## Background
Builders of vacuum furnaces, metallizers and coaters need a high-vacuum pump for large chambers. We want to offer them a large oil diffusion pump. It hangs under the chamber valve and is backed by the site's mechanical pump. Yearly volume is 100.

## Goals
- Pump air at 25,000 L/s or more.
- Reach 1 × 10⁻⁷ mbar.
- Keep working with 0.6 mbar at the foreline.
- Keep pump oil out of the chamber, because it spoils coatings.
- Be cool enough to open 90 minutes after switching off.
- Drop the site's heating contactor by itself if cooling water or oil is lost.
- Let the oil be checked and changed, and the heating repaired, with the pump still on its valve. The loose parts inside that oil fouls must come out for washing.

## Constraints
- Inlet: 35 inch ASA, 1,060 mm outside, 28 holes of 22 mm on 978 mm. The valve face is flat, and no hard part may stand above the inlet face, hot or cold.
- Foreline: 6 inch ASA, 279.4 mm outside, 8 holes on 241.3 mm. The backing line comes down from overhead.
- Gauge: KF25. Water: 3/8 NPT female. Site temperature sensor: G1/2.
- Height at most 2,100 mm. Nothing, site pipework included, may stand more than 1,350 mm from the inlet axis.
- Mass at most 800 kg.
- Hung level within 1 degree.
- Supply: 415 V three-phase with neutral and earth, 40 A a line.
- Water: 25 L/min in all, 16 to 27 °C, up to 7 bar, with 4.5 bar available across the pump. It must return below 60 °C.
- Fluid: the silicone pump oil that the sites already stock.
- Production cost: at most €25,000.

# The design

## What the brief asks of the vessel
The vessel sees 1 bar from outside, oil boiling at about 230 °C on its floor, and water on its wall. While it is lifted, 725 kg hangs on three loops: 725 × 9.81 / 3 = 2.4 kN each on average. At 2.4 kN a 20 mm bar would see 122 MPa, about half of yield. The foreline's weight hangs to one side and can add a tenth on the two loops nearest it, which makes 135 MPa. Lifting gear should stay within a third of yield, so the bar is 25 mm thick: 135 × (20/25)³ = 69 MPa.

The inlet bore is 884 mm, or 6,140 cm². At 11.6 L/s per cm² it passes 71,000 L/s, so the jets must capture 35% of the air that arrives.

## Five stages under 2,100 mm
One jet cannot span from 10⁻⁷ to 0.6 mbar. I use four ring nozzles that blow down toward the cooled wall, each lower one in a narrower ring, and a fifth stage for the highest pressure.

| Choice | Alternative | Why it loses |
|---|---|---|
| Fifth stage is a side ejector, 80 mm throat | Fifth ring nozzle | Stages are 350 to 380 mm apart, so the pump would stand about 2,220 mm high |
| Foreline with its own upward bend | Straight foreline | With the same 425 mm of tube and flange laid flat, it ends 740 + 425 = 1,165 mm out. A short 6 inch elbow on site then reaches 1,165 + 152 + 84 = 1,401 mm |
| Water-cooled cap over the top nozzle | Full baffle across the inlet | A full baffle costs about half the speed; the cap, 334 mm across, covers 14% of the bore |
| Mild steel vessel | Stainless vessel | Dearer, and it conducts a third as well between coil turns |
| Brazed copper coils | Water jacket | A pinhole in a jacketed wall lets water into hot oil |
| Heaters clamped under the floor | Heaters in the oil | Changing one means opening the vessel |

## A wall that is also a cooling fin
The body is 900 mm across with an 8 mm wall. Buckling does not set this. Even at 6 mm, which is what remains at the turned seats, 2.6E(t/D)^2.5 / (L/D − 0.45√(t/D)) gives about 10 bar.

Heat and the turned seats matter more. Spread evenly, 24 kW is 5 kW/m². Between upper turns 75 mm apart the wall warms by qb²/2kt = 5,000 × 0.0375² / (2 × 50 × 0.008) = 9 K. A 4 mm wall doubles that and leaves 2 mm at the seats; 12 mm adds about 163 kg, which takes the pump past 800 kg. The lower turns sit closer, at 43 to 48 mm.

The boiler plate is 25 mm thick, thinned to 17 mm at its welded rim. With the rim held rigid, 0.75 × 0.1 × 442² / 17² = 51 MPa. Where the drain gutter leaves 12 mm, the same sum gives 102 MPa, still below the 150 MPa or so at which this steel yields when hot. These sums are for vacuum alone: clamping the heaters adds about 80 MPa further in, and the heat stress at the thinned rim has to be worked out before release.

## Water in one line
At 15.1 L/min, 24 kW warms the water by 23 K, so it leaves at 50 °C at worst. With 10 L/min it would leave at 61 °C. The cold cap takes another 5.7 L/min on its own feed.

The five coils on body and foreline are joined in series by jumpers on site, so one thermal switch on the body trips if the flow stops. A leak beyond the body coils can escape it, and it doesn't sense the cap's water. So a flow switch at the end of this line and one at the end of the cap's also drop the contactor, below 12 and 4.5 L/min. At 12 L/min the water warms by 24,000 / (0.2 × 4,190) = 29 K and still leaves at 56 °C. Both switches are packed with the pump; the installer fits them in the return pipes and wires them in series with the thermal switches. Half-inch tube throughout would need 0.024 × 75 / 0.0107 × 3.9 kPa = 6.6 bar. The body therefore gets 5/8 inch tube, and the tight foreline coils stay at 1/2 inch. I estimate 3.5 bar in all, which leaves 1 bar for the flow switch.

## Heat and a shallow pool
Six 4 kW heaters draw 24,000 / (√3 × 415) = 33 A a line. Six of 5 kW would draw 42 A. They are wired in star with a neutral, so one failure leaves the others at 240 V. Each is pressed up by a 12 mm plate on six M12 studs, with conical washers to take up growth.

The charge, 11.3 L of the silicone oil that the sites stock, stands 18 mm deep. The jet foot's rim is 4 mm off the floor. Tilted by 1 degree, the shallow side still has 11 mm of cold oil, so the rim stays sealed and oil returns beneath it.

A separate chimney feeds the top nozzle from the middle of the pool, where the oil is purest. Its 270 mm bell covers 135² / 386² = 12% of the heated circle, and the top nozzle has 12% of all throat area.

A coil against the boiler plate stays empty while pumping and takes water after switch-off. I estimate 60 minutes to cool with it and 180 without. Its first water boils on the hot plate, so the outlet must run without a valve into a vented tank; the flow and mixing that keep the return below 60 °C have to be worked out.

## A stack that grows but cannot lift
The stages stand on each other and lift out singly. The widest part, over its lugs, is 878 mm in the 884 mm bore. A centre rod holds the top nozzle 3 mm above the stack, which grows about 2.5 mm more than the rod.

The rod ends 5.2 mm below the inlet face. In 430 stainless it grows 10.4 × 10⁻⁶ × 1,753 × 215 = 3.9 mm, while the body grows about 0.9 mm. Vacuum bows the floor up by about 0.2 mm with a rigid rim and by four times that with a hinged one. Hot, the tip therefore stays at least 5.2 − 3.9 + 0.9 − 0.8 = 1.4 mm below the face; a rod 2 mm longer could stand 0.6 mm proud. A 304 rod would grow 6.4 mm and stand proud of the face.

The cold cap lies free round a sleeve on this rod. Its tube swings slightly in two O-ring feedthroughs instead of bending.

## Materials and processes at 100 a year
| Pieces | Material | Process and what it asks |
|---|---|---|
| Body, foreline cone | Mild steel S235 | Rolled and seam welded; one thickness each, body ports cut afterwards |
| Inlet flange, boiler plate | S235 | Plate cut and turned; flange faced and grooved after welding |
| Jet stages, feet, shields | Stainless 304, 1.5 mm | Spun; rounded corners, open shapes, no press dies |
| Jet base | 304, 1.5 mm | Rolled and seam welded |
| Chimney, riser | 304; S235 | Sawn tube |
| Spacers, clamping plates | 304 | Laser cut |
| Coils | Soft copper | Rolled; body coils spliced from lengths the shop can feed |
| Cold cap | Copper, nickel plated | Spun, tube brazed on |
| Bosses, sight housing | S235 | Turned |
| Water fittings | Brass CW617N | Sawn, drilled, threaded |
| Boxes and lids | Steel DC01, 1.5 mm | Laser cut, folded, corners welded |

I buy the foreline elbow, heaters, thermal, flow and pressure switches, terminals, sight glass, O-rings, couplings and fasteners.

## Order of assembly
1. Weld the body. Pressure test the body coils on the bench, slide them on and braze them.
2. Weld in the boiler plate, ports and inlet flange, then the foreline with its coils and flange. Braze on the water fittings and pressure test all coils. Finish the flange faces, leak test, clean and paint outside.
3. Fit heaters, switches, leads, insulation and covers.
4. Fit the sight glass and the foreline baffle.
5. Screw in the rod, lower the stages, then fit the cold cap and its seals.
6. Fill and run hot under vacuum.
7. Pack the two flow switches and the pressure switch with the pump.

## Check against the brief
| Target | Verdict |
|---|---|
| 25,000 L/s | To be tested; estimate 28,000 |
| 1 × 10⁻⁷ mbar | To be tested; estimate 7 × 10⁻⁸ |
| 0.6 mbar at foreline | To be tested; estimate 0.73 |
| Oil kept out of chamber | To be tested; cold cap and foreline baffle fitted |
| Open after 90 min | To be tested; estimate 60 |
| Trips on lost water or oil | To be tested; thermal switches open at 93 and 316 °C, flow switches below 12 and 4.5 L/min |
| Service on the valve, washing | Met: sight glass, two plugs, heaters reached from below; stages lift out through the inlet, the baffle through the foreline |
| Flanges and ports | Met: sizes as given |
| Nothing above inlet face | Met: the rod tip is 5.2 mm below it cold and 1.4 mm hot |
| Height 2,100 mm | Met: 1,870 |
| Reach 1,350 mm | Met: 1,045 + 140 = 1,185 at the foreline flange, from which the backing line rises; water pipes there have the other 165 |
| Mass 800 kg | Met: about 725 without oil, 737 with it |
| 1 degree tilt | Met cold; hot to be tested |
| 40 A a line | Met: 33 |
| Water 25 L/min, 60 °C | Met while pumping: 20.8 and 50. Quick cooling: missed; its first water boils |
| Water 4.5 bar | To be tested; estimate 3.5 without the flow switch |
| Water up to 7 bar | Tube met: 0.7 × 14.9 / 2 = 5 MPa, and soft copper yields at 40 or more; joints to be pressure tested |
| €25,000 | Not costed, so the parts list, the three packed switches and the labour must be priced before release; mild steel, spinning and the stock elbow serve it |

Weak spots:
- The upper oil mark, 41 mm over the floor, is calculated and needs checking on the first hot run.
- Only the jets stop reverse flow if backing fails. Once the oil is hot, a pressure switch in the backing line therefore shuts the valves on both sides of the pump and drops the heating above 0.6 mbar. It is packed with the pump, and the installer fits and wires it.
- Water runs at 2.8 m/s in the foreline coils, which can wear copper. This stays open: the jumpers must be replanned to pipe those three side by side after the body coils, at 2.8 / 3 = 0.9 m/s.
- The body coils carry nine brazed splices. Fitting and brazing the coils strains and reheats these after the bench test, so all coils need a pressure test once their fittings are on.

The vented tank and the mixing for quick cooling are not in the model that follows, and they hold up its release, as do the rim's heat stress and the costing. The three switches packed with the pump are not in the model or its parts list either.

design.py (build123d, millimetres) builds the pieces and their assembly, and ends with product, the parts list, where each made piece names the folder of its shop programs. Its other words: joins: how the copies of a body hold; order: each copy with the way it comes from, and how far; yearly: how many are made in a year; spec: the ratings, loads, sizes and flows of such a product; turn: leaves its place by turning; harnesses: wires and cables with their ends, holds and runs, cut to length; fills: oil, gas, sand, potting or vacuum in a vessel, not drawn. Part 1 of 3:

FILE: design.py
"""Water-cooled oil diffusion pump with a 35 inch inlet: four ring jets, a side ejector and a 24 kW boiler."""
from itertools import pairwise
from math import atan, cos, degrees, hypot, radians, sin, sqrt, tan

from build123d import *


# Body and boiler; angles run from the foreline, anticlockwise from above
HEIGHT, BODY_R, WALL = 1870, 450, 8
BORE_R = BODY_R - WALL
PLAY, FIT_UP = 0.2, 0.18  # across a machined socket; a side, where a cut, rolled or spun piece is welded
EDGE_BREAK, DEBURR = 0.5, 0.2  # where a hand meets them: the chamfer on machined rims and holes; the radius on sheet edges and seal grooves
TRUE_UP, SEAT_PLAY = 2, 0.3  # a side: what is turned off the rolled shell for the boiler plate and the flange, and their play
SEAT_R, SPIGOT_R = BORE_R + TRUE_UP, BODY_R - TRUE_UP
BOILER_R = SEAT_R - SEAT_PLAY
BOILER_Z, BOILER_T, BOILER_RELIEF = 87, 25, (415, 8)  # the rim is thinned for the weld
FLOOR_Z = BOILER_Z + BOILER_T
LOOP_BAR, LOOP_R, LOOP_LEG = 25, 45, 40
LOOP_ANGLES, LOW_LOOP_Z = (-60, 60, 180), 140
HIGH_LOOP_Z = (1746, 1725, 1710)  # each straddles the coil's first turn

# Inlet: 35 inch ASA flange
INLET_D, INLET_T, INLET_SOCKET = 1060, 28, 12
INLET_PCD, INLET_HOLES, INLET_HOLE = 978, 28, 22
INLET_RING, INLET_GROOVE = (914, 7), (9, 5.3)  # bore and cord; width and depth
BODY_H, SPIGOT_Z = HEIGHT - INLET_T + INLET_SOCKET, HEIGHT - INLET_T - 1

# Foreline: 8 inch long-radius elbow and 6 inch ASA flange
FORE_Z, RISER_X, OUTLET_Z = 388, 1045, 1118
ELBOW_D, ELBOW_WALL, ELBOW_R = 219.1, 10, 305
ELBOW_X, RISER_Z = RISER_X - ELBOW_R, FORE_Z + ELBOW_R
CONE_X, CONE_D, CONE_T, FORE_PORT = 425, 280, 4, 265
CONE_L = ELBOW_X - CONE_X
CONE_ANGLE = atan((CONE_D - ELBOW_D) / 2 / CONE_L)
RISER_D, RISER_WALL = 203.2, 5
OUTLET_D, OUTLET_T, OUTLET_BORE = 279.4, 14, RISER_D - 2 * RISER_WALL
OUTLET_PCD, OUTLET_HOLES, OUTLET_HOLE = 241.3, 8, 20.5
OUTLET_RING, OUTLET_GROOVE = (209.1, 3.53), (4.5, 2.7)  # O-ring 2-267
RISER_L = OUTLET_Z - OUTLET_T - RISER_Z
BRACE_D, BRACE_Z, BRACE_L = 12, 1043, RISER_X - RISER_D / 2 - BODY_R
SPIDER_SEAT, SPIDER_D, SPIDER_ARM = (202, 4), 201, 14
BAFFLE_D, BAFFLE_T, BAFFLE_CHORD, BAFFLE_PITCH, BAFFLES = 191, 3, 25, 85, 4
STEM_D, STEM_L = 10, 350

# Cooling coils: copper tube, 5/8 inch on the body and 1/2 inch elsewhere, wound left-handed
BODY_TUBE_D, TUBE_D, TUBE_WALL, TUBE_BEND, TUBE_GRIP, SOLDER = 15.88, 12.7, 1, 26, 26, 0.1
SLEEVE_D, SLEEVE_L, SLEEVE_LAP, RAMP = 17.8, 27, 13, 0.03  # a full-bore coupling at each splice; the tube rises to it over this much of a turn
LIE, BODY_LIE, SLEEVE_LIE = TUBE_D / 2 + SOLDER, BODY_TUBE_D / 2 + SOLDER, SLEEVE_D / 2 + SOLDER
UPPER_Z, UPPER_START, UPPER_TURNS, FIRST_PITCH, UPPER_PITCH = 1730, -85, 10.94, 50, 75
LOWER_Z, LOWER_START, LOWER_TURNS, LOWER_PITCH = 932, -77, 9.97, 48
LOWER_CROWD = 5  # each turn crowds up by this much over the foreline
UPPER_SPLICES, LOWER_SPLICES = [1.5 + 2 * n for n in range(5)], [2.06 * n for n in range(1, 5)]  # in turns, the upper ones toward the back
RISER_COIL_Z, RISER_START, RISER_TURNS, RISER_PITCH = 1054, -55, 6.78, 50
ELBOW_FROM, ELBOW_START, ELBOW_TURNS, ELBOW_PITCH = 4, -45, 6.85, 12  # pitch in degrees of the bend
CONE_FROM, CONE_START, CONE_TURNS, CONE_PITCH = 18, -100, 6.8, 35

# Water ports: 3/8 NPT female to ASME B1.20.1, bored and screw-cut on a taper of 1 in 16
NPT_PITCH, NPT_TAPER, NPT_MOUTH, NPT_DEPTH, NPT_DRILL = 1.411, 1 / 16, (14.95, 17), 10.4, (14, 20)  # the mouth's minor and major diameters
NPT_D = NPT_MOUTH[1] - NPT_TAPER * NPT_DEPTH  # the thread is drawn plain, at the major diameter of its small end
SOCKET_D, SOCKET_L, WATERWAY = round(TUBE_D + SOLDER, 1), 12, 10.5
BODY_SOCKET_D, BODY_WATERWAY = round(BODY_TUBE_D + SOLDER, 1), 13
FITTING, SOCKET_WALL, FITTING_PORT = (42, 25, 22), 1.6, 15  # length, width and height over the tube's axis
BODY_SOLE, PIPE_SOLE = 8, 25  # slope of the sole by which a fitting is brazed to the wall
QUICK_ANGLE, QUICK_HALF, QUICK_Z = -90, 27, BOILER_Z - LIE
QUICK_R, QUICK_END = 398, 440
QUICK_PORT_D, QUICK_PORT_L = 26, 42

# Gauge port: KF25
PORT_Z, GAUGE_ANGLE, GAUGE_L = 1790, -128, 50
KF_D, KF_RIM, KF_TUBE, KF_BORE, KF_RECESS, KF_WEB, KF_SLOPE = 40, 3, 28, 24, (26.2, 2.5), 3.9, tan(radians(15))
KF_BACK = KF_RIM + KF_SLOPE * (KF_D - KF_TUBE) / 2

# Cold cap and its two feedthroughs. The rod's nuts clamp a sleeve, and the cap lies free round it on the lower washer:
# as the hot rod and the bowed floor lift it by up to 3.8, cap and tube swing 0.5 degrees as one in the O-rings, which allow 1.5, and nothing bends
CAP_ANGLE, CAP_HALF, CAP_Z, CAP_T, CAP_HOLE = -92.5, 78, 1847, 2, 18
CAP_BRIM, CAP_RING_R, CAP_TUBE_END, CAP_TILT = 40, 140, 495, 10
COLD_CAP = [(0, 0), (40, 0), (68, 14), (88, CAP_BRIM), (148, CAP_BRIM), (165, 130)]
CAP_LEAD, CAP_LEAD_ANGLE, CAP_LEAD_ROUND = 1.8, 15, 0.2  # lead-in for the O-ring on each end of the tube, to ISO 3601-2
CAP_TIP_R = TUBE_D / 2 - CAP_LEAD * tan(radians(CAP_LEAD_ANGLE))
CAP_SLEEVE = (16, 13, 4)  # outside, bore and length
GLAND_X, GLAND_D, GLAND_L = 430, 30, 40
GLAND_ROOM, GLAND_LIP, GLAND_NECK, GLAND_FLOOR = 23, 1.5, 13.5, 26  # a thin lip backs the O-ring and lets the tube go in aslant
GLAND_THREAD, FINE, RELIEF = 13, 1.5, (3, 1.1)  # M30 x 1.5; width and depth of thread reliefs
GLAND_RING, GLAND_BORE, GLAND_W, GLAND_LEAD = (12.29, 3.53), 18.2, 4.8, (20, 2.5)  # O-ring 2-206, squeezed 22% between tube and bore
FOLLOWER_D, FOLLOWER_HEAD = GLAND_BORE - PLAY, (27, 3)  # its head seats on the boss
FOLLOWER_TOP = GLAND_L + FOLLOWER_HEAD[1]
FOLLOWER_L = FOLLOWER_TOP - GLAND_FLOOR - GLAND_W
NUT_AF, NUT_L, NUT_ROOM, NUT_THREAD, NUT_HOLE = 36, 20, 16, 13, 16

# Sight glass, with the fill plug above and the drain plug below
SIGHT_ANGLE, SIGHT_D, SIGHT_L, SIGHT_FLANGE = -138, 150, 101, 20
NECK_D, NECK_L, NECK_BORE = 80, 28, 40
VENT_D, VENT_Y = 8, 31  # opens above the working oil level, so that no gas is shut in behind the window
GUTTER_R, GUTTER_W, GUTTER_DEPTH = 425, 26, 5  # drains the floor through its corner weld, which lies flush there
SIGHT_Z = FLOOR_Z - GUTTER_DEPTH + NECK_BORE / 2
POT_D, POT_BORE, POT_DEPTH = 120, 90, 67
SIGHT_RING, SIGHT_GROOVE = (94.8, 3.53), (4.7, 2.4)  # O-ring 2-240
GLASS_D, GLASS_T, GLASS_GAP, GASKET_T, GASKET_BORE = 110, 10, 0.3, 1.5, 94
GLASS_POCKET = (GLASS_D + 1, GLASS_GAP + GLASS_T + GASKET_T)
BEZEL_T, WINDOW = 20, (96, 34)
FULL_LEVELS, MARK, MARK_DEPTH = (18, 41), (58, 2), 0.5  # the full marks over the floor: cold, and hot with the boiler's pressure on the pool
MARK_Y = [FLOOR_Z + level - SIGHT_Z for level in FULL_LEVELS]
SIGHT_PCD, SIGHT_SCREWS, SIGHT_TAP, SIGHT_HOLE, SIGHT_COUNTERBORE = 130, 6, (6, 11, 5, 15), 6.6, (11, 8)
BOSS_AT, BOSS_SEAT, BOSS_D, BOSS_L, BOSS_BORE, BOSS_THREAD = 55, 55, 40, 35, 20.5, 20
PLUG_M, PLUG_L, PLUG_HEAD = 22, 16, 10
PLUG_RING, PLUG_SEAT = (23.4, 3.53), (31, 2.7)  # O-ring 2-213

# Thermowell: a G1/2 socket before a blind bore in the boiler plate, which ends between the heaters and the boiling pool
WELL_ANGLE, WELL_Z, WELL_STEM, WELL_HEAD = 120, FLOOR_Z - 9, (12, WALL - TRUE_UP), (32, 30)
WELL_BORE, WELL_TAP, WELL_PITCH = (8, 78), (20.955, 14, 19.1, 19), 1.814

# Jet assembly: outside radius and rim height of the tube under each nozzle, from the top
JET_T, SPIN_R = 1.5, 4
JETS = [(76.2, 1790), (250, 1440), (315, 1080), (370, 700)]
THROAT, HEADROOM, SHOULDER, COLLAR, SKIRT, FLARE = 4, 10, 18, 18, 50, 30
TOP_THROAT, BELL_R, BELL_H, BELL_GAP = 8, 135, 70, 6  # the top nozzle has 12% of all throat area, and the chimney's foot gathers 12% of the heat
BELL_Z = FLOOR_Z + BELL_GAP + BELL_H
CHIMNEY_R, CHIMNEY_Z, BASE_R = JETS[0][0], BELL_Z - 5, JETS[3][0]
FOOT_R, FOOT_GAP, FOOT_LAND = 410, 4, 8  # the foot covers the heaters; oil returns under its rim, below the pool's surface
LUG_W, LUG_H, LUG_CORNER = BORE_R - FOOT_R - JET_T - 3, 60, 8
KEY_ANGLE, KEY_R = 120, 423
LUG_ANGLES = [KEY_ANGLE + turn for turn in (-120, -1.6, 1.6, 120)]  # two straddle a pin on the floor and aim the ejector at the foreline
SHIELD_GAP, EAVES, TAB_T, SPACER_IN, SPACER_DOWN, SPACER_ANGLES = 25, 9, 8, 18, 40, (60, 180, 300)
SPLASH_Z, SPLASH_GAP, SPLASH_BORE, SPLASH_D = 230, 80, 400, 450
BASE_Z = SPLASH_Z + JET_T
CHIMNEY_L, BASE_H = JETS[0][1] - CHIMNEY_Z, JETS[3][1] - BASE_Z
EJECTOR_X, EJECTOR_R, EJECTOR_NECK, EJECTOR_L, EJECTOR_THROAT, EJECTOR_MOUTH = 358, 48, 16, 70, 80, 128
EJECTOR_HOLE = 2 * (EJECTOR_R + JET_T + FIT_UP)
ROD_D, ROD_HOLE, ROD_Z, ROD_THREADS, ROD_TAP = 12, 13, FLOOR_Z - 12, (30, 95), (12, 15, 10.2, 18)
# At 235 C the ferritic rod grows 3.9 and the body 0.9, and vacuum lifts the floor by up to 0.8, so the tip stays 1.4 under the inlet face; the stack grows 2.5 more than the rod, into its room under the top jet
ROD_SUNK, STACK_ROOM = 5.2, 3
ROD_L, ROD_NUT, ROD_WASHER = HEIGHT - ROD_SUNK - ROD_Z, 10.8, 2.5
TOP_JET_Z = JETS[0][1] + HEADROOM + STACK_ROOM

# Heater room
HEATERS, HEATER_ANGLE, HEATER_W, HEATER_T, HEATER_BEND = 6, -15, 12, 8, 18
HEATER_HALF = [(190, 22), (375, 22), (364, 95), (337, 167), (48, 0)]
TERMINAL_D, TERMINAL_H = 12, 42
# 28 N m draws each stud to 15.6 kN, 185 MPa. All stand within 31 of a heater's leg, so the plate bends with about 80 MPa; conical washers take up the growth
STUDS = [(110, 0), (290, 0), (215, 76), (215, -76), (327, 137), (327, -137)]
STUD_D, STUD_L, STUD_HOLE, STUD_SPRING = 12, 38, 13.5, (29, 13, 3)
CLAMP_R, CLAMP_NOSE, CLAMP_GAP, CLAMP_T = 386, 50, 24, 12
COVER_D, COVER_Z, COVER_T, COVER_HOLE, BLANKET_T, REFLECTOR_T = 884, 8, 2, 9, 12.7, 1
SLITS, SLIT_R, SLIT_W = 12, 250, 3  # the shield's cooler rim is slit, so that its hot middle grows flat and stays clear of the terminals
POST_D, POST_R, POST_L, POST_TAP = 16, 290, BOILER_Z - COVER_Z - COVER_T, (8, 13, 6.8, 16)
CLIP_R, CLIP_DROP, CLIP_BORE, CLIP_TAP = 240, 43, 22, 26
BOILER_EARTH = (428, -64)  # radius and angle, on the cool rim
# The boiler switch sits on the unheated middle of the plate, which runs dry first, 52 from the nearest sheath. A bright copper can
# shuts out the heater room and leads its heat into the oil-cooled plate: the switch stays near 260 C on a full charge
CUTOUT_ANGLE, SWITCH_PITCH, SWITCH_H, SWITCH_TAP, LUG_POST = -105, 24, 22, (3, 7, 2.5, 9), (4.5, 16)
CAN_R, CAN_BRIM, CAN_H, CAN_T, CAN_VENT, CAN_PORT, CAN_PCD, CAN_TAP = 26, 43, 29, 2, 6, 14, 72, (4, 8, 3.3, 11)

# Boxes: width, height and depth
BOX_R, BOX_T, BOX_RELIEF, LID_DEPTH, LID_SCREW, LID_HOLE, LID_PLAY, CLINCH_HOLE = 470, 1.5, 0.2, 22, 14, 4.5, 0.4, 5.4
SEAL_W, SEAL_T, SEAL_SQUEEZE = 8, 4, 1.3  # closed-cell silicone sponge in each lid
GROMMET_LIP, GROMMET_SQUEEZE = 2.5, 0.15  # the share by which its wall is squeezed between box and conduit
LID_OVER = SEAL_T - SEAL_SQUEEZE + BOX_T
POWER_ANGLE, POWER_Z, POWER_BOX = -44, 615, (210, 280, 100)
SWITCH_ANGLE, SWITCH_Z, SWITCH_BOX = -72, 480, (84, 100, 58)
BRACKET_W, BRACKET_T, BRACKET_Y, BRACKET_BOLTS, BRACKET_TAP, BOX_HOLE = 190, 15, (-59, 72), (-85, 85), (6, 12, 5, 15), 7
BLOCK_Y, BLOCK_SCREWS, EARTH_AT, SWITCH_EARTH_AT = 35, 168, (-55, -60), (-26, 34)
STRIP_Y, STRIP_SCREWS, SWITCH_Y, PAD_W, PAD_H, PAD_SCREWS, PAD_TAP = -8, 52, 24, 36, 80, (22, -30), (5, 11, 4.2, 14)
BLOCK, STRIP = (12, 44, 36), (10, 18, 16)  # pitch, width and height of the terminal blocks
SUPPLY_HOLE, CONTROL_HOLE = (32.5, 100, 45), (16.5, 25, 22)  # diameter, height and depth of the cable entries
POWER_CONDUIT = dict(d=33.7, wall=2.6, bend=51, r=505, inset=0, hole=40, z=48, end=403, top=POWER_Z - POWER_BOX[1] / 2 + 6)
SWITCH_CONDUIT = dict(d=14, wall=1.5, bend=28, r=496, inset=14, hole=18, z=55, end=415, top=SWITCH_Z - SWITCH_BOX[1] / 2 + 6)
INSET_Z = (230, 330)  # between these heights the switch conduit steps in toward the wall
BUSH_WALL, BUSH_L, EARTH_STUD_L, STUD_WASHER, EARTH_NUT = 1, 8, 25, 2, 5.2
EARTH_LUG_Z = STUD_WASHER + EARTH_NUT

UP, DOWN = (Align.CENTER, Align.CENTER, Align.MIN), (Align.CENTER, Align.CENTER, Align.MAX)
FLIP = Rot(180, 0, 0)


def polar(r, angle, z=0):
    return Vector(r * cos(radians(angle)), r * sin(radians(angle)), z)


def radial(angle, r, z, side=0):
    """A place on the body whose z points outward and whose y points up."""
    return Rot(0, 0, angle) * Location(Plane((r, side, z), x_dir=(0, 1, 0), z_dir=(1, 0, 0)))


def ring(d, bore, height):
    with BuildPart() as part:
        Cylinder(d / 2, height, align=UP)
        if bore:
            Hole(bore / 2)
    return part.part


def turned(*outline):
    with BuildPart() as part:
        with BuildSketch(Plane.XZ):
            Polygon(*outline, align=None)
        revolve(axis=Axis.Z)
    return part.part


def drilled(d, depth):
    """The room of a blind hole below z = 0, with its drill point."""
    return turned((0, 0), (0, -depth - 0.3 * d), (d / 2, -depth), (d / 2, 0))


def tapped(thread, thread_depth, core, depth):
    with BuildPart() as room:
        add(drilled(core, depth))
        Cylinder(thread / 2, thread_depth, align=DOWN)
    return room.part


def hexagon(flats, height, bore=0):
    with BuildPart() as part:
        with BuildSketch():
            RegularPolygon(flats / 2, 6, major_radius=False)
        extrude(amount=height)
        if bore:
            Hole(bore / 2)
    return part.part


def groove(seal, size):
    """A face groove below z = 0; its inner wall carries the O-ring against the vacuum."""
    return Pos(0, 0, -size[1]) * ring(seal[0] + 2 * size[0], seal[0], size[1])


def bent(path, d=TUBE_D, wall=TUBE_WALL):
    with BuildPart() as part:
        with BuildSketch(Plane(path[0] @ 0, z_dir=path[0] % 0)):
            Circle(d / 2)
            if wall:
                Circle(d / 2 - wall, mode=Mode.SUBTRACT)
        sweep(path=Wire(path))
    return part.part


# Places
GAUGE = radial(GAUGE_ANGLE, BORE_R, PORT_Z)
SIGHT = radial(SIGHT_ANGLE, BOILER_R, SIGHT_Z)
WELL = radial(WELL_ANGLE, BODY_R, WELL_Z)
POWER, SWITCH = radial(POWER_ANGLE, BOX_R, POWER_Z), radial(SWITCH_ANGLE, BOX_R, SWITCH_Z)
GLANDS = [radial(CAP_ANGLE, GLAND_X, PORT_Z, side) for side in (-CAP_HALF, CAP_HALF)]
QUICK_PORTS = [radial(QUICK_ANGLE, QUICK_END - SOCKET_L, QUICK_Z, side) for side in (-QUICK_HALF, QUICK_HALF)]
BOSSES = [Pos(0, 0, BOSS_AT) * Rot(tilt, 0, 0) * Pos(0, 0, BOSS_SEAT) for tilt in (-90, 90)]
SECTORS = [Rot(0, 0, HEATER_ANGLE + k * 360 / HEATERS) * Pos(0, 0, BOILER_Z) * FLIP for k in range(HEATERS)]
POSTS = [polar(POST_R, HEATER_ANGLE + (k + 0.5) * 360 / HEATERS) for k in range(0, HEATERS, 2)]
CUTOUT = Rot(0, 0, CUTOUT_ANGLE + 90) * FLIP  # its leads leave along y
CAN_FEET = list(PolarLocations(CAN_PCD / 2, 3, -90))
SWITCH_EARS = [Pos(x, 0) for x in (-SWITCH_PITCH / 2, SWITCH_PITCH / 2)]
PORTS = [  # angle, height, offset to the side and diameter of each opening in the body
    (0, FORE_Z, 0, FORE_PORT),
    (SIGHT_ANGLE, SIGHT_Z, 0, NECK_D + PLAY),
    (GAUGE_ANGLE, PORT_Z, 0, KF_TUBE + PLAY),
    (WELL_ANGLE, WELL_Z, 0, WELL_STEM[0] + PLAY),
    (POWER_ANGLE, POWER_CONDUIT["z"], 0, POWER_CONDUIT["d"] + 0.3),
    (SWITCH_ANGLE, SWITCH_CONDUIT["z"], 0, SWITCH_CONDUIT["d"] + 0.3),
    *[(CAP_ANGLE, PORT_Z, side, GLAND_D + PLAY) for side in (-CAP_HALF, CAP_HALF)],
    *[(QUICK_ANGLE, QUICK_Z, side, QUICK_PORT_D + PLAY) for side in (-QUICK_HALF, QUICK_HALF)],
]


# The vessel
def make_body():
    with BuildPart() as body:
        add(ring(2 * BODY_R, 2 * BORE_R, BODY_H))
        Cylinder(SEAT_R, FLOOR_Z, align=UP, mode=Mode.SUBTRACT)
        with Locations((0, 0, SPIGOT_Z)):
            add(ring(2 * BODY_R, 2 * SPIGOT_R, INLET_T), mode=Mode.SUBTRACT)
        for angle, z, side, d in PORTS:
            with Locations(radial(angle, BODY_R + 1, z, side)):
                Cylinder(d / 2, 5 * WALL, align=DOWN, mode=Mode.SUBTRACT)
    return body.part


def make_inlet_flange():
    with BuildPart() as flange:
        Cylinder(INLET_D / 2, INLET_T, align=DOWN)
        Hole(BORE_R)
        with PolarLocations(INLET_PCD / 2, INLET_HOLES, 180 / INLET_HOLES):
            Hole(INLET_HOLE / 2)
        chamfer(flange.edges().filter_by(GeomType.CIRCLE), EDGE_BREAK)
        with Locations((0, 0, -INLET_T)):
            Cylinder(SPIGOT_R + SEAT_PLAY, INLET_SOCKET, align=UP, mode=Mode.SUBTRACT)
        add(groove(INLET_RING, INLET_GROOVE), mode=Mode.SUBTRACT)
        fillet(flange.edges(Select.LAST).group_by(Axis.Z)[-1], DEBURR)
    return flange.part


def make_boiler_plate():
    with BuildPart() as plate:
        Cylinder(BOILER_R, BOILER_T, align=UP)
        add(ring(2 * SEAT_R, 2 * BOILER_RELIEF[0], BOILER_RELIEF[1]), mode=Mode.SUBTRACT)
        with Locations((0, 0, BOILER_T)):
            add(tapped(*ROD_TAP), mode=Mode.SUBTRACT)
        with Locations(*[CUTOUT * ear for ear in SWITCH_EARS]):
            add(tapped(*SWITCH_TAP), mode=Mode.SUBTRACT)
        with Locations(*[CUTOUT * foot for foot in CAN_FEET]):
            add(tapped(*CAN_TAP), mode=Mode.SUBTRACT)
        with Locations(radial(WELL_ANGLE, SEAT_R, WELL_Z - BOILER_Z)):
            add(drilled(*WELL_BORE), mode=Mode.SUBTRACT)
        with BuildSketch(Plane.XY.offset(BOILER_T)):
            SlotCenterPoint(polar(BODY_R, SIGHT_ANGLE), polar(GUTTER_R, SIGHT_ANGLE), GUTTER_W)
        extrude(amount=-GUTTER_DEPTH, mode=Mode.SUBTRACT)
    return plate.part


def loop_path():
    return [Line((0, -LOOP_R, 0), (0, -LOOP_R, LOOP_LEG)),
            TangentArc((0, -LOOP_R, LOOP_LEG), (0, LOOP_R, LOOP_LEG), tangent=(0, 0, 1)),
            Line((0, LOOP_R, LOOP_LEG), (0, LOOP_R, 0))]


def make_lifting_loop():
    return bent(loop_path(), LOOP_BAR, 0)


def make_foreline_cone():
    """Its wide end is a saddle that sits on the body; both edges are square to the plate."""
    inset, short = CONE_T / cos(CONE_ANGLE), CONE_L - CONE_T * sin(CONE_ANGLE)
    with BuildPart() as room:
        Cone(CONE_D / 2 - inset, CONE_D / 2 - inset - short * tan(CONE_ANGLE), short, align=UP)
        with Locations((0, 0, -CONE_X)):
            Cylinder(BODY_R, 2 * CONE_D, rotation=(90, 0, 0), mode=Mode.SUBTRACT)
    with BuildPart() as cone:
        thicken(room.faces().filter_by(GeomType.CONE), CONE_T)
    return cone.part


def make_elbow():
    return bent([TangentArc((0, 0, 0), (ELBOW_R, 0, ELBOW_R), tangent=(1, 0, 0))], ELBOW_D, ELBOW_WALL)


def make_riser():
    return ring(RISER_D, OUTLET_BORE, RISER_L)


def make_foreline_flange():
    with BuildPart() as flange:
        Cylinder(OUTLET_D / 2, OUTLET_T, align=DOWN)
        Hole(SPIDER_SEAT[0] / 2, SPIDER_SEAT[1])
        with PolarLocations(OUTLET_PCD / 2, OUTLET_HOLES, 180 / OUTLET_HOLES):
            Hole(OUTLET_HOLE / 2)
        back, *_, front = flange.edges().group_by(Axis.Z)
        chamfer(back + front, EDGE_BREAK)
        Hole(OUTLET_BORE / 2)
        add(groove(OUTLET_RING, OUTLET_GROOVE), mode=Mode.SUBTRACT)
        fillet(flange.edges(Select.LAST).group_by(Axis.Z)[-1], DEBURR)
    return flange.part


def make_brace():
    return ring(BRACE_D, 0, BRACE_L)


def make_baffle_spider():
    with BuildPart() as spider:
        with BuildSketch():
            Circle(SPIDER_D / 2)
            Circle(SPIDER_D / 2 - SPIDER_ARM, mode=Mode.SUBTRACT)
            with PolarLocations(0, 3):
                Rectangle((SPIDER_D - SPIDER_ARM) / 2, SPIDER_ARM, align=(Align.MIN, Align.CENTER))
            Circle(SPIDER_ARM)
        extrude(amount=BAFFLE_T)
        Hole(STEM_D / 2 + FIT_UP)
    return spider.part


def make_baffle_plate():
    with BuildPart() as plate:
        add(ring(BAFFLE_D, STEM_D + 2 * FIT_UP, BAFFLE_T))
        split(bisect_by=Plane.YZ.offset(BAFFLE_CHORD), keep=Keep.BOTTOM)
    return plate.part


def make_baffle_stem():
    return ring(STEM_D, 0, STEM_L)


# Water
def mark(point, turn, *lift, ahead=0):
    """A point of a winding and the way on from it."""
    along = (point(turn + 0.001) - point(turn - 0.001)).normalized()
    return point(turn, *lift) + along * ahead, along


def winding(point, start, end, pairs, lead=0, tail=0):
    """Pairs of tangent arcs that follow point(turn) from start to end, between a straight lead and tail; an end without one rises into a splice."""
    first, last = start if lead else start + RAMP, end if tail else end - RAMP
    marks = [mark(point, first + (last - first) * step / pairs) for step in range(pairs + 1)]
    if not lead:
        marks.insert(0, mark(point, start, SLEEVE_LIE, ahead=SLEEVE_L / 2))
    if not tail:
        marks.append(mark(point, end, SLEEVE_LIE, ahead=-SLEEVE_L / 2))
    path = [Line(marks[0][0] - marks[0][1] * (lead or SLEEVE_LAP), marks[0][0])]
    for (a, way_a), (b, way_b) in pairwise(marks):
        chord, both = b - a, way_a + way_b
        reach = chord.dot(chord) / (chord.dot(both) + sqrt(chord.dot(both) ** 2 + (4 - both.dot(both)) * chord.dot(chord)))
        path.append(TangentArc(a, (a + b + (way_a - way_b) * reach) / 2, tangent=way_a))
        path.append(TangentArc(path[-1] @ 1, b, tangent=path[-1] % 1))
    return path + [Line(b, b + way_b * (tail or SLEEVE_LAP))]


def on_upper_body(turn, lift=BODY_LIE):
    drop = FIRST_PITCH * min(turn, 1) + UPPER_PITCH * max(turn - 1, 0)
    return polar(BODY_R + lift, UPPER_START + 360 * turn, -drop)


def on_lower_body(turn, lift=BODY_LIE):
    angle = LOWER_START + 360 * turn
    return polar(BODY_R + lift, angle, -turn * (LOWER_PITCH - LOWER_CROWD * cos(radians(angle / 2)) ** 2))


def cone_radius(turn):
    return ELBOW_D / 2 + (CONE_FROM + CONE_PITCH * turn) * tan(CONE_ANGLE)


def on_cone(turn, lift=LIE + SOLDER):
    return polar(cone_radius(turn) + lift * cos(CONE_ANGLE), CONE_START + 360 * turn, lift * sin(CONE_ANGLE) - CONE_FROM - CONE_PITCH * turn)


def on_elbow(turn, lift=LIE + SOLDER):
    return (Vector(ELBOW_R, 0) + polar(ELBOW_D / 2 + lift, ELBOW_START + 360 * turn)).rotate(Axis.Y, ELBOW_FROM + ELBOW_PITCH * turn)


def on_riser(turn, lift=LIE + PLAY):
    return polar(RISER_D / 2 + lift, RISER_START + 360 * turn, -RISER_PITCH * turn)


def run_out(r, sole=PIPE_SOLE):
    """The straight end of a coil that brings its fitting's sole down on a wall of radius r."""
    return (r + SOLDER / 2 - (r + SOLDER / 2 - SOCKET_WALL) * cos(radians(sole))) / sin(radians(sole)) + SOCKET_L


# The body coils are spliced from lengths of about two turns, as the bender feeds 6 m at most
BODY_TAIL = run_out(BODY_R, BODY_SOLE)
UPPER_PATHS = [winding(on_upper_body, 0, UPPER_SPLICES[0], 6, lead=BODY_TAIL), winding(on_upper_body, *UPPER_SPLICES[:2], 6),
               winding(on_upper_body, UPPER_SPLICES[-1], UPPER_TURNS, 5, tail=BODY_TAIL)]
LOWER_PATHS = [winding(on_lower_body, 0, LOWER_SPLICES[0], 8, lead=BODY_TAIL), *[winding(on_lower_body, *ends, 8) for ends in pairwise(LOWER_SPLICES)],
               winding(on_lower_body, LOWER_SPLICES[-1], LOWER_TURNS, 7, tail=BODY_TAIL)]
CONE_PATH = winding(on_cone, 0, CONE_TURNS, 13, run_out(cone_radius(0)), run_out(cone_radius(CONE_TURNS)))
ELBOW_PATH = winding(on_elbow, 0, ELBOW_TURNS, 60, run_out(ELBOW_D / 2), run_out(ELBOW_D / 2))
RISER_PATH = winding(on_riser, 0, RISER_TURNS, 13, run_out(RISER_D / 2), run_out(RISER_D / 2))
CONE_COIL, ELBOW_COIL, RISER_COIL = Pos(ELBOW_X, 0, FORE_Z) * Rot(0, 90, 0), Pos(ELBOW_X, 0, RISER_Z), Pos(RISER_X, 0, RISER_COIL_Z)
SPLICES = [Pos(0, 0, z) * Location(Plane(at, z_dir=along))
           for point, z, turns in ((on_upper_body, UPPER_Z, UPPER_SPLICES), (on_lower_body, LOWER_Z, LOWER_SPLICES))
           for at, along in (mark(point, turn, SLEEVE_LIE) for turn in turns)]


def coil_ends(place, point, turns, sole, *paths):
    """The places of a coil's two fittings: x out of the tube, z away from the wall."""
    for end, seat in ((paths[0][0].reversed(), -sole / 360), (paths[-1][-1], turns + sole / 360)):
        out, away = end % 1, point(seat) - point(seat, 0)
        yield place * Location(Plane(end @ 1, x_dir=out, z_dir=away - out * away.dot(out)))


BODY_FITTINGS = [*coil_ends(Pos(0, 0, UPPER_Z), on_upper_body, UPPER_TURNS, BODY_SOLE, *UPPER_PATHS),
                 *coil_ends(Pos(0, 0, LOWER_Z), on_lower_body, LOWER_TURNS, BODY_SOLE, *LOWER_PATHS)]
PIPE_FITTINGS = [*coil_ends(CONE_COIL, on_cone, CONE_TURNS, PIPE_SOLE, CONE_PATH), *coil_ends(ELBOW_COIL, on_elbow, ELBOW_TURNS, PIPE_SOLE, ELBOW_PATH),
                 *coil_ends(RISER_COIL, on_riser, RISER_TURNS, PIPE_SOLE, RISER_PATH)]
FITTINGS = BODY_FITTINGS + PIPE_FITTINGS


def make_upper_coil_a():
    return bent(UPPER_PATHS[0], BODY_TUBE_D)


def make_upper_coil_b():
    return bent(UPPER_PATHS[1], BODY_TUBE_D)


def make_upper_coil_c():
    return bent(UPPER_PATHS[2], BODY_TUBE_D)


def make_lower_coil_a():
    return bent(LOWER_PATHS[0], BODY_TUBE_D)


def make_lower_coil_b():
    return bent(LOWER_PATHS[1], BODY_TUBE_D)


def make_lower_coil_c():
    return bent(LOWER_PATHS[2], BODY_TUBE_D)


def make_lower_coil_d():
    return bent(LOWER_PATHS[3], BODY_TUBE_D)


def make_lower_coil_e():
    return bent(LOWER_PATHS[4], BODY_TUBE_D)


def make_cone_coil():
    return bent(CONE_PATH)


def make_elbow_coil():
    return bent(ELBOW_PATH)


def make_riser_coil():
    return bent(RISER_PATH)


def water_fitting(sole, socket, waterway):
    length, width, top = FITTING
    under = socket / 2 + SOCKET_WALL
    with BuildPart() as fitting:
        with BuildSketch(Plane.XZ), Locations((-SOCKET_L, 0)):
            Polygon((0, top), (0, -under), (length, -under - length * tan(radians(sole))), (length, top), align=None)
        extrude(amount=width / 2, both=True)
        with Locations(Pos(-SOCKET_L, 0) * Rot(0, -90, 0)):
            add(drilled(socket, SOCKET_L), mode=Mode.SUBTRACT)
            add(drilled(waterway, SOCKET_L + FITTING_PORT), mode=Mode.SUBTRACT)
        with Locations((FITTING_PORT, 0, top)):
            add(tapped(NPT_D, NPT_DEPTH, *NPT_DRILL), mode=Mode.SUBTRACT)
    return fitting.part


def make_body_fitting():
    return water_fitting(BODY_SOLE, BODY_SOCKET_D, BODY_WATERWAY)


def make_foreline_fitting():
    return water_fitting(PIPE_SOLE, SOCKET_D, WATERWAY)


def hoop_path(r, half, end, drop=0):
    """One turn of tube whose two legs leave side by side along x, stepping down by drop."""
    knee = hypot(r + TUBE_BEND, TUBE_GRIP)
    x = sqrt(knee ** 2 - (half + TUBE_BEND) ** 2)
    angle = degrees(atan((half + TUBE_BEND) / x) + atan(TUBE_GRIP / (r + TUBE_BEND)))
    hoop = ThreePointArc(polar(r, -angle), (-r, 0), polar(r, angle))
    leg = [Line(hoop @ 1, hoop @ 1 + (hoop % 1) * TUBE_GRIP)]
    leg.append(TangentArc(leg[-1] @ 1, (x, half), tangent=hoop % 1))
    if drop:
        leg.append(Line(leg[-1] @ 1, (x + TUBE_GRIP, half)))
        for _ in range(2):
            leg.append(TangentArc(leg[-1] @ 1, leg[-1] @ 1 + (2 * drop, 0, -drop / 2), tangent=leg[-1] % 1))
    leg.append(Line(leg[-1] @ 1, (end, half, -drop)))
    return [edge.mirror(Plane.XZ).reversed() for edge in reversed(leg)] + [hoop] + leg


def quick_cool_path():
    return hoop_path(QUICK_R, QUICK_HALF, QUICK_END)


def make_quick_cool_coil():
    return bent(quick_cool_path())


def make_quick_cool_port():
    with BuildPart() as port:
        add(ring(QUICK_PORT_D, SOCKET_D, QUICK_PORT_L))
        with Locations((0, 0, QUICK_PORT_L)):
            add(tapped(NPT_D, NPT_DEPTH, *NPT_DRILL), mode=Mode.SUBTRACT)
    return port.part


# Spinnings lie with the inside of their flat top on z = 0 and open toward +z
def spun(profile, hole, thickness=JET_T):
    with BuildPart() as part:
        with BuildSketch(Plane.XZ):
            with BuildLine():
                FilletPolyline((hole / 2, 0), *profile[1:], radius=SPIN_R)
                offset(amount=thickness, side=Side.RIGHT)
            make_face()
        revolve(axis=Axis.Z)
    return part.part


def nozzle(r, z, throat=THROAT):
    """The shoulder, collar and flared skirt that turn the vapour down round a tube of radius r."""
    return [(r + throat, z), (r + throat, z + COLLAR), (r + throat + SKIRT * tan(radians(FLARE)), z + COLLAR + SKIRT)]


def stage(n):
    """Profile and centre hole of the tube under nozzle n, which widens at 45 degrees into the next nozzle."""
    (r, top), (below, rim) = JETS[n], JETS[n + 1]
    inside, depth, knee = r - JET_T, top - JET_T - rim - HEADROOM, below - SHOULDER
    return [(0, 0), (inside, 0), (inside, depth - knee + inside), (knee, depth), *nozzle(below, depth)], 2 * (r - SHOULDER)


def shield(n):
    """Profile and centre hole of the cone that sheds drips beyond the lip of the nozzle below tube n."""
    r, rim = JETS[n][0], nozzle(JETS[n + 1][0], 0)[-1][0] + EAVES
    return [(0, 0), (r + SHOULDER, 0), (rim, rim - r - SHOULDER)], 2 * (r + FIT_UP)


HOOD_RISE = JETS[1][0] - CHIMNEY_R - 2 * SHOULDER
TOP_JET = [(0, 0), *nozzle(CHIMNEY_R, 0, TOP_THROAT)], ROD_HOLE
CHIMNEY_FOOT = [(0, 0), (CHIMNEY_R + SHOULDER, 0), (BELL_R, BELL_R - CHIMNEY_R - SHOULDER), (BELL_R, BELL_H)], 2 * (CHIMNEY_R + FIT_UP)
SECOND_JET = [(0, 0), (CHIMNEY_R + SHOULDER, 0), (JETS[1][0] - SHOULDER, HOOD_RISE), *nozzle(JETS[1][0], HOOD_RISE)], 2 * (CHIMNEY_R + FIT_UP)
JET_FOOT = [(0, 0), (BASE_R + FOOT_LAND, 0), (FOOT_R, FOOT_R - BASE_R - FOOT_LAND), (FOOT_R, SPLASH_Z - FLOOR_Z - FOOT_GAP)], SPLASH_BORE
EJECTOR = [(0, 0), (EJECTOR_R, 0), (EJECTOR_R, EJECTOR_NECK), (EJECTOR_MOUTH / 2, EJECTOR_L)], EJECTOR_THROAT
SWITCH_CAN = [(0, 0), (CAN_R, 0), (CAN_R, CAN_H), (CAN_BRIM, CAN_H)]
CAP_RING_Z = CAP_Z - CAP_BRIM + CAP_T + LIE


def make_top_jet():
    return spun(*TOP_JET)


def make_second_jet():
    return spun(*SECOND_JET)


def make_third_jet():
    return spun(*stage(1))


def make_fourth_jet():
    return spun(*stage(2))


def make_upper_drip_shield():
    return spun(*shield(0))


def make_lower_drip_shield():
    return spun(*shield(1))


def make_jet_base():
    with BuildPart() as base:
        add(ring(2 * BASE_R, 2 * (BASE_R - JET_T), BASE_H))
        with Locations(radial(0, BASE_R, FORE_Z - BASE_Z)):
            Cylinder(EJECTOR_HOLE / 2, 10 * JET_T, mode=Mode.SUBTRACT)
    return base.part


def make_chimney():
    return ring(2 * CHIMNEY_R, 2 * (CHIMNEY_R - JET_T), CHIMNEY_L)


def make_chimney_foot():
    return spun(*CHIMNEY_FOOT)


def make_nozzle_spacer(throat=THROAT):
    with BuildPart() as spacer:
        with BuildSketch() as outline:
            Polygon((0, 0), (0, -SPACER_DOWN), (throat - 2 * PLAY, -SPACER_DOWN), (throat - 2 * PLAY, HEADROOM),
                    (-SPACER_IN, HEADROOM), (-SPACER_IN, 0), align=None)
            fillet(outline.vertices().group_by(Axis.Y)[-1].sort_by(Axis.X)[-1], SPIN_R + 1)
        extrude(amount=TAB_T)
    return spacer.part


def make_top_spacer():
    return make_nozzle_spacer(TOP_THROAT)


def make_centring_lug():
    with BuildPart() as lug:
        with BuildSketch():  # the corner clears the boiler plate's weld
            Polygon((-SPACER_IN, 0), (LUG_W - LUG_CORNER, 0), (LUG_W, LUG_CORNER), (LUG_W, LUG_H), (0, LUG_H), (0, FOOT_GAP),
                    (-SPACER_IN, FOOT_GAP), align=None)
        extrude(amount=TAB_T)
    return lug.part


def make_jet_foot():
    """Its flat top is the lower plate of the splash baffle."""
    return spun(*JET_FOOT)


def make_splash_disc():
    return ring(SPLASH_D, 2 * (CHIMNEY_R + FIT_UP), JET_T)


def make_ejector():
    return spun(*EJECTOR)


def make_centre_rod():
    return ring(ROD_D, 0, ROD_L)


# Cold cap
def make_cold_cap():
    return spun(COLD_CAP, CAP_HOLE, CAP_T)


def make_cap_sleeve():
    return ring(*CAP_SLEEVE)


def cold_cap_path():
    return hoop_path(CAP_RING_R, CAP_HALF, CAP_TUBE_END, CAP_RING_Z - PORT_Z)


def make_cold_cap_tube():
    path = cold_cap_path()
    with BuildPart() as tube:
        add(bent(path))
        with Locations(*[Plane(end, z_dir=(1, 0, 0)) for end in (path[0] @ 0, path[-1] @ 1)]):
            add(turned((CAP_TIP_R, 0), (TUBE_D / 2, -CAP_LEAD), (TUBE_D, 0)), mode=Mode.SUBTRACT)
        fillet(tube.faces().filter_by(GeomType.CONE).edges().filter_by(GeomType.CIRCLE), CAP_LEAD_ROUND)
    return tube.part


def make_feedthrough_boss():
    with BuildPart() as boss:
        Cylinder(GLAND_D / 2, GLAND_L, align=UP)
        chamfer(boss.edges().sort_by(Axis.Z)[-1], 1)
        with Locations((0, 0, GLAND_L - GLAND_THREAD - RELIEF[0])):
            add(ring(GLAND_D, GLAND_D - 2 * RELIEF[1], RELIEF[0]), mode=Mode.SUBTRACT)
        with Locations((0, 0, GLAND_L)):
            CounterBoreHole(GLAND_NECK / 2, GLAND_BORE / 2, GLAND_L - GLAND_FLOOR)
            Cone(GLAND_BORE / 2, GLAND_LEAD[0] / 2, GLAND_LEAD[1], align=DOWN, mode=Mode.SUBTRACT)
        Cylinder(GLAND_ROOM / 2, GLAND_FLOOR - GLAND_LIP, align=UP, mode=Mode.SUBTRACT)
    return boss.part


def make_follower():
    with BuildPart() as follower:
        Cylinder(FOLLOWER_D / 2, FOLLOWER_L, align=DOWN)
        Cylinder(FOLLOWER_HEAD[0] / 2, FOLLOWER_HEAD[1], align=DOWN)
        Hole(GLAND_NECK / 2)
    return follower.part


def make_feedthrough_nut():
    with BuildPart() as nut:
        add(hexagon(NUT_AF, NUT_L, NUT_HOLE))
        Cylinder((GLAND_D - FINE) / 2, NUT_ROOM, align=UP, mode=Mode.SUBTRACT)
        Cylinder(GLAND_D / 2, NUT_THREAD, align=UP, mode=Mode.SUBTRACT)
    return nut.part


# Ports
def make_gauge_port():
    with BuildPart() as port:
        add(turned((0, 0), (KF_TUBE / 2, 0), (KF_TUBE / 2, GAUGE_L - KF_BACK), (KF_D / 2, GAUGE_L - KF_RIM), (KF_D / 2, GAUGE_L), (0, GAUGE_L)))
        with Locations((0, 0, GAUGE_L)):
            CounterBoreHole(KF_BORE / 2, KF_RECESS[0] / 2, KF_RECESS[1])
    return port.part


def make_thermowell():
    with BuildPart() as well:
        Cylinder(WELL_STEM[0] / 2, WELL_STEM[1], align=DOWN)
        Cylinder(WELL_HEAD[0] / 2, WELL_HEAD[1], align=UP)
        with Locations((0, 0, WELL_HEAD[1])):
            add(tapped(*WELL_TAP), mode=Mode.SUBTRACT)
            add(drilled(*WELL_BORE), mode=Mode.SUBTRACT)
        chamfer(well.edges().group_by(Axis.Z)[-1], EDGE_BREAK)
    return well.part


def make_sight_housing():
    with BuildPart() as housing:
        Cylinder(NECK_D / 2, NECK_L, align=UP)
        with Locations((0, 0, SIGHT_L)):
            Cylinder(POT_D / 2, SIGHT_L - NECK_L, align=DOWN)
            Cylinder(SIGHT_D / 2, SIGHT_FLANGE, align=DOWN)
            CounterBoreHole(NECK_BORE / 2, POT_BORE / 2, POT_DEPTH)
            with Locations((0, VENT_Y)):
                Hole(VENT_D / 2)
            add(groove(SIGHT_RING, SIGHT_GROOVE), mode=Mode.SUBTRACT)
            with PolarLocations(SIGHT_PCD / 2, SIGHT_SCREWS):
                add(tapped(*SIGHT_TAP), mode=Mode.SUBTRACT)
        with Locations(*BOSSES):
            Cylinder((BOSS_D + PLAY) / 2, BOSS_L, align=UP, mode=Mode.SUBTRACT)
            Cylinder(BOSS_BORE / 2, BOSS_L, align=DOWN, mode=Mode.SUBTRACT)
    return housing.part


def make_sight_cover():
    with BuildPart() as cover:
        with BuildSketch():
            Circle(SIGHT_D / 2)
            SlotOverall(*WINDOW, rotation=90, mode=Mode.SUBTRACT)
        extrude(amount=BEZEL_T)
        Cylinder(GLASS_POCKET[0] / 2, GLASS_POCKET[1], align=UP, mode=Mode.SUBTRACT)
        with Locations((0, 0, BEZEL_T)), PolarLocations(SIGHT_PCD / 2, SIGHT_SCREWS):
            CounterBoreHole(SIGHT_HOLE / 2, SIGHT_COUNTERBORE[0] / 2, SIGHT_COUNTERBORE[1])
        with BuildSketch(Plane.XY.offset(BEZEL_T)), Locations(*[(0, y) for y in MARK_Y]):
            SlotOverall(*MARK)
        extrude(amount=-MARK_DEPTH, mode=Mode.SUBTRACT)
    return cover.part


def make_plug_boss():
    with BuildPart() as boss:
        Cylinder(BOSS_D / 2, BOSS_L, align=UP)
        with Locations((0, 0, BOSS_L)):
            CounterBoreHole(BOSS_BORE / 2, PLUG_SEAT[0] / 2, PLUG_SEAT[1])
            Hole(PLUG_M / 2, BOSS_THREAD)
    return boss.part


def make_oil_plug():
    with BuildPart() as plug:
        Cylinder(PLUG_M / 2, PLUG_L, align=DOWN)
        chamfer(plug.edges().sort_by(Axis.Z)[0], 1)
        add(FLIP * ring(PLUG_M, PLUG_M - 2 * RELIEF[1], RELIEF[0]), mode=Mode.SUBTRACT)
        add(hexagon(NUT_AF, PLUG_HEAD))
    return plug.part


# Heater room
def make_clamping_plate():
    apex, half = Vector(CLAMP_GAP, 0), 180 / HEATERS
    x, y = HEATER_HALF[0]
    with BuildPart() as plate:
        with BuildSketch():
            Polygon(apex, apex + polar(2 * CLAMP_R, -half), apex + polar(2 * CLAMP_R, half), align=None)
            Circle(CLAMP_R, mode=Mode.INTERSECT)
            Circle(CLAMP_NOSE, mode=Mode.SUBTRACT)
        extrude(amount=CLAMP_T)
        with Locations(*STUDS):
            Hole(STUD_HOLE / 2)
        with Locations((x, y), (x, -y)):
            Hole(TERMINAL_D)
    return plate.part


def make_switch_can():
    with BuildPart() as can:
        add(spun(SWITCH_CAN, CAN_VENT, CAN_T))
        with Locations(*CAN_FEET):
            Hole(LID_HOLE / 2)
        with Locations(radial(90, CAN_R, CAN_H - LUG_POST[1])):
            Cylinder(CAN_PORT / 2, CAN_R, mode=Mode.SUBTRACT)
    return can.part


def make_cover_post():
    with BuildPart() as post:
        Cylinder(POST_D / 2, POST_L, align=UP)
        with Locations((0, 0, POST_L)):
            add(tapped(*POST_TAP), mode=Mode.SUBTRACT)
    return post.part


def floor_disc(thickness, hole):
    with BuildPart() as disc:
        Cylinder(COVER_D / 2, thickness, align=UP)
        with Locations(*POSTS):
            Hole(hole / 2)
    return disc.part


def make_heat_shield():
    with BuildPart() as reflector:
        add(floor_disc(REFLECTOR_T, POST_D + 1))
        with BuildSketch(), PolarLocations(COVER_D / 2, SLITS):
            SlotOverall(COVER_D - 2 * SLIT_R, SLIT_W)
        extrude(amount=REFLECTOR_T, mode=Mode.SUBTRACT)
    return reflector.part


def make_insulation():
    return floor_disc(BLANKET_T, POST_D + 1)


def make_bottom_cover():
    return floor_disc(COVER_T, COVER_HOLE)


# Boxes
def tray(size, back_holes, side_holes):
    """A folded tray, open toward +z; top and bottom lap the sides, and the corners are TIG welded tight, reliefs and all.
    Back holes are (d, x, y); side holes are (side's angle, d, along, z)."""
    width, height, depth = size
    with BuildPart() as part:
        for plane, across, along in ((Plane.XZ, width, height), (Plane.YZ, height, width)):
            with BuildSketch(plane):
                with Locations((0, depth)):
                    RectangleRounded(across, 2 * depth, 2 * BOX_T)
                    RectangleRounded(across - 2 * BOX_T, 2 * (depth - BOX_T), BOX_T, mode=Mode.SUBTRACT)
                Rectangle(across, 2 * depth, mode=Mode.INTERSECT)
            extrude(amount=along / 2 - 2 * BOX_T - BOX_RELIEF, both=True)
        with BuildSketch(Plane.XY.offset(2 * BOX_T)):
            with GridLocations(0, height - BOX_T, 1, 2):
                Rectangle(width, BOX_T)
            with GridLocations(width - BOX_T, 0, 2, 1):
                Rectangle(BOX_T, height - 2 * (BOX_T + BOX_RELIEF))
            RectangleRounded(width, height, DEBURR, mode=Mode.INTERSECT)
        extrude(amount=depth - 2 * BOX_T)
        fillet(part.edges().group_by(Axis.Z)[-1].filter_by(lambda edge: edge.length > BOX_T), DEBURR)
        for d, x, y in back_holes:
            with Locations((x, y)):
                Cylinder(d / 2, 4 * BOX_T, mode=Mode.SUBTRACT)
        for angle, d, along, z in side_holes:
            with Locations(radial(angle, (height if angle % 180 else width) / 2, z, along)):
                Cylinder(d / 2, 4 * BOX_T, mode=Mode.SUBTRACT)
    return part.part


def box_sides(size, conduit, entry):
    nuts = [(angle, CLINCH_HOLE, 0, size[2] + LID_OVER - LID_SCREW) for angle in (0, 180)]
    return [*nuts, (270, conduit["hole"], 0, conduit["r"] - BOX_R), (0, *entry)]


def lid_of(size):
    over = 2 * (BOX_T + LID_PLAY)
    return (size[0] + over, size[1] + over, LID_DEPTH), [], [(angle, LID_HOLE, 0, LID_SCREW) for angle in (0, 180)]


BOX_FEET = [(x, y) for y in BRACKET_Y for x in BRACKET_BOLTS]
BLOCK_FEET = [(x, BLOCK_Y) for x in (-BLOCK_SCREWS / 2, BLOCK_SCREWS / 2)]
STRIP_FEET = [(x, STRIP_Y) for x in (-STRIP_SCREWS / 2, STRIP_SCREWS / 2)]
PAD_FEET = [(x, PAD_SCREWS[1]) for x in (-PAD_SCREWS[0] / 2, PAD_SCREWS[0] / 2)]
POWER_TRAY = (POWER_BOX, [(BOX_HOLE, *at) for at in BOX_FEET] + [(CLINCH_HOLE, *at) for at in BLOCK_FEET],
              box_sides(POWER_BOX, POWER_CONDUIT, SUPPLY_HOLE))
SWITCH_TRAY = (SWITCH_BOX, [(SWITCH_PITCH + 10, 0, SWITCH_Y)] + [(5.5, *at) for at in PAD_FEET] + [(CLINCH_HOLE, *at) for at in STRIP_FEET],
               box_sides(SWITCH_BOX, SWITCH_CONDUIT, CONTROL_HOLE))


def make_power_box():
    return tray(*POWER_TRAY)


def make_power_lid():
    return tray(*lid_of(POWER_BOX))


def make_switch_box():
    return tray(*SWITCH_TRAY)


def make_switch_lid():
    return tray(*lid_of(SWITCH_BOX))


def lid_seal(size):
    with BuildPart() as seal:
        with BuildSketch():
            Rectangle(size[0], size[1])
            Rectangle(size[0] - 2 * SEAL_W, size[1] - 2 * SEAL_W, mode=Mode.SUBTRACT)
        extrude(amount=SEAL_T)
    return seal.part


def make_power_lid_seal():
    return lid_seal(POWER_BOX)


def make_switch_lid_seal():
    return lid_seal(SWITCH_BOX)


def bracket_outline():
    with BuildSketch() as outline:
        Rectangle(2 * (BOX_R - BODY_R), BRACKET_W, align=(Align.MAX, Align.CENTER))
        with Locations((-BOX_R, 0)):
            Circle(BODY_R + PLAY / 2, mode=Mode.SUBTRACT)
    return outline.sketch


def make_box_bracket():
    with BuildPart() as bracket:
        extrude(bracket_outline(), BRACKET_T)
        with Locations(*[radial(0, 0, BRACKET_T / 2, side) for side in BRACKET_BOLTS]):
            add(tapped(*BRACKET_TAP), mode=Mode.SUBTRACT)
    return bracket.part

def make_switch_pad():
    with BuildPart() as pad:
        Box(PAD_W, PAD_H, BOX_R - BODY_R, align=DOWN)
        with Locations(*PAD_FEET):
            add(tapped(*PAD_TAP), mode=Mode.SUBTRACT)
        with Locations((0, SWITCH_Y)), Locations(*SWITCH_EARS):
            add(tapped(*SWITCH_TAP), mode=Mode.SUBTRACT)
    return pad.part


def conduit_path(bend, r, inset, z, end, top, **_):
    step = [(r - inset, 0, INSET_Z[0]), (r, 0, INSET_Z[1])] if inset else []
    return FilletPolyline((end, 0, z), (r - inset, 0, z), *step, (r, 0, top), radius=bend).wire().order_edges()


def make_power_conduit():
    return bent(conduit_path(**POWER_CONDUIT), POWER_CONDUIT["d"], POWER_CONDUIT["wall"])


def make_switch_conduit():
    return bent(conduit_path(**SWITCH_CONDUIT), SWITCH_CONDUIT["d"], SWITCH_CONDUIT["wall"])


# Bought parts
def make_heater():
    x, y = HEATER_HALF[0]
    with BuildPart() as heater:
        with BuildLine():
            FilletPolyline(*HEATER_HALF, *[(a, -b) for a, b in HEATER_HALF[-2::-1]], radius=HEATER_BEND)
        with BuildSketch(Plane.YZ.offset(x)), Locations((y, HEATER_T / 2)):
            RectangleRounded(HEATER_W, HEATER_T, 2)
        sweep()
        with Locations((x, y), (x, -y)):
            Cylinder(TERMINAL_D / 2 + 1, TERMINAL_H, align=UP)
            Cylinder(2.5, TERMINAL_H + 8, align=UP)
    return heater.part


def make_weld_stud(d, length, collar_d, collar_h):
    with BuildPart() as stud:
        Cylinder(d / 2, length, align=UP)
        Cylinder(collar_d / 2, collar_h, align=UP)
    return stud.part


def make_clinch_nut():
    with BuildPart() as nut:
        Cylinder(3.95, 2, align=UP)
        Cylinder(CLINCH_HOLE / 2, 0.9, align=DOWN)
        Hole(2)
    return nut.part
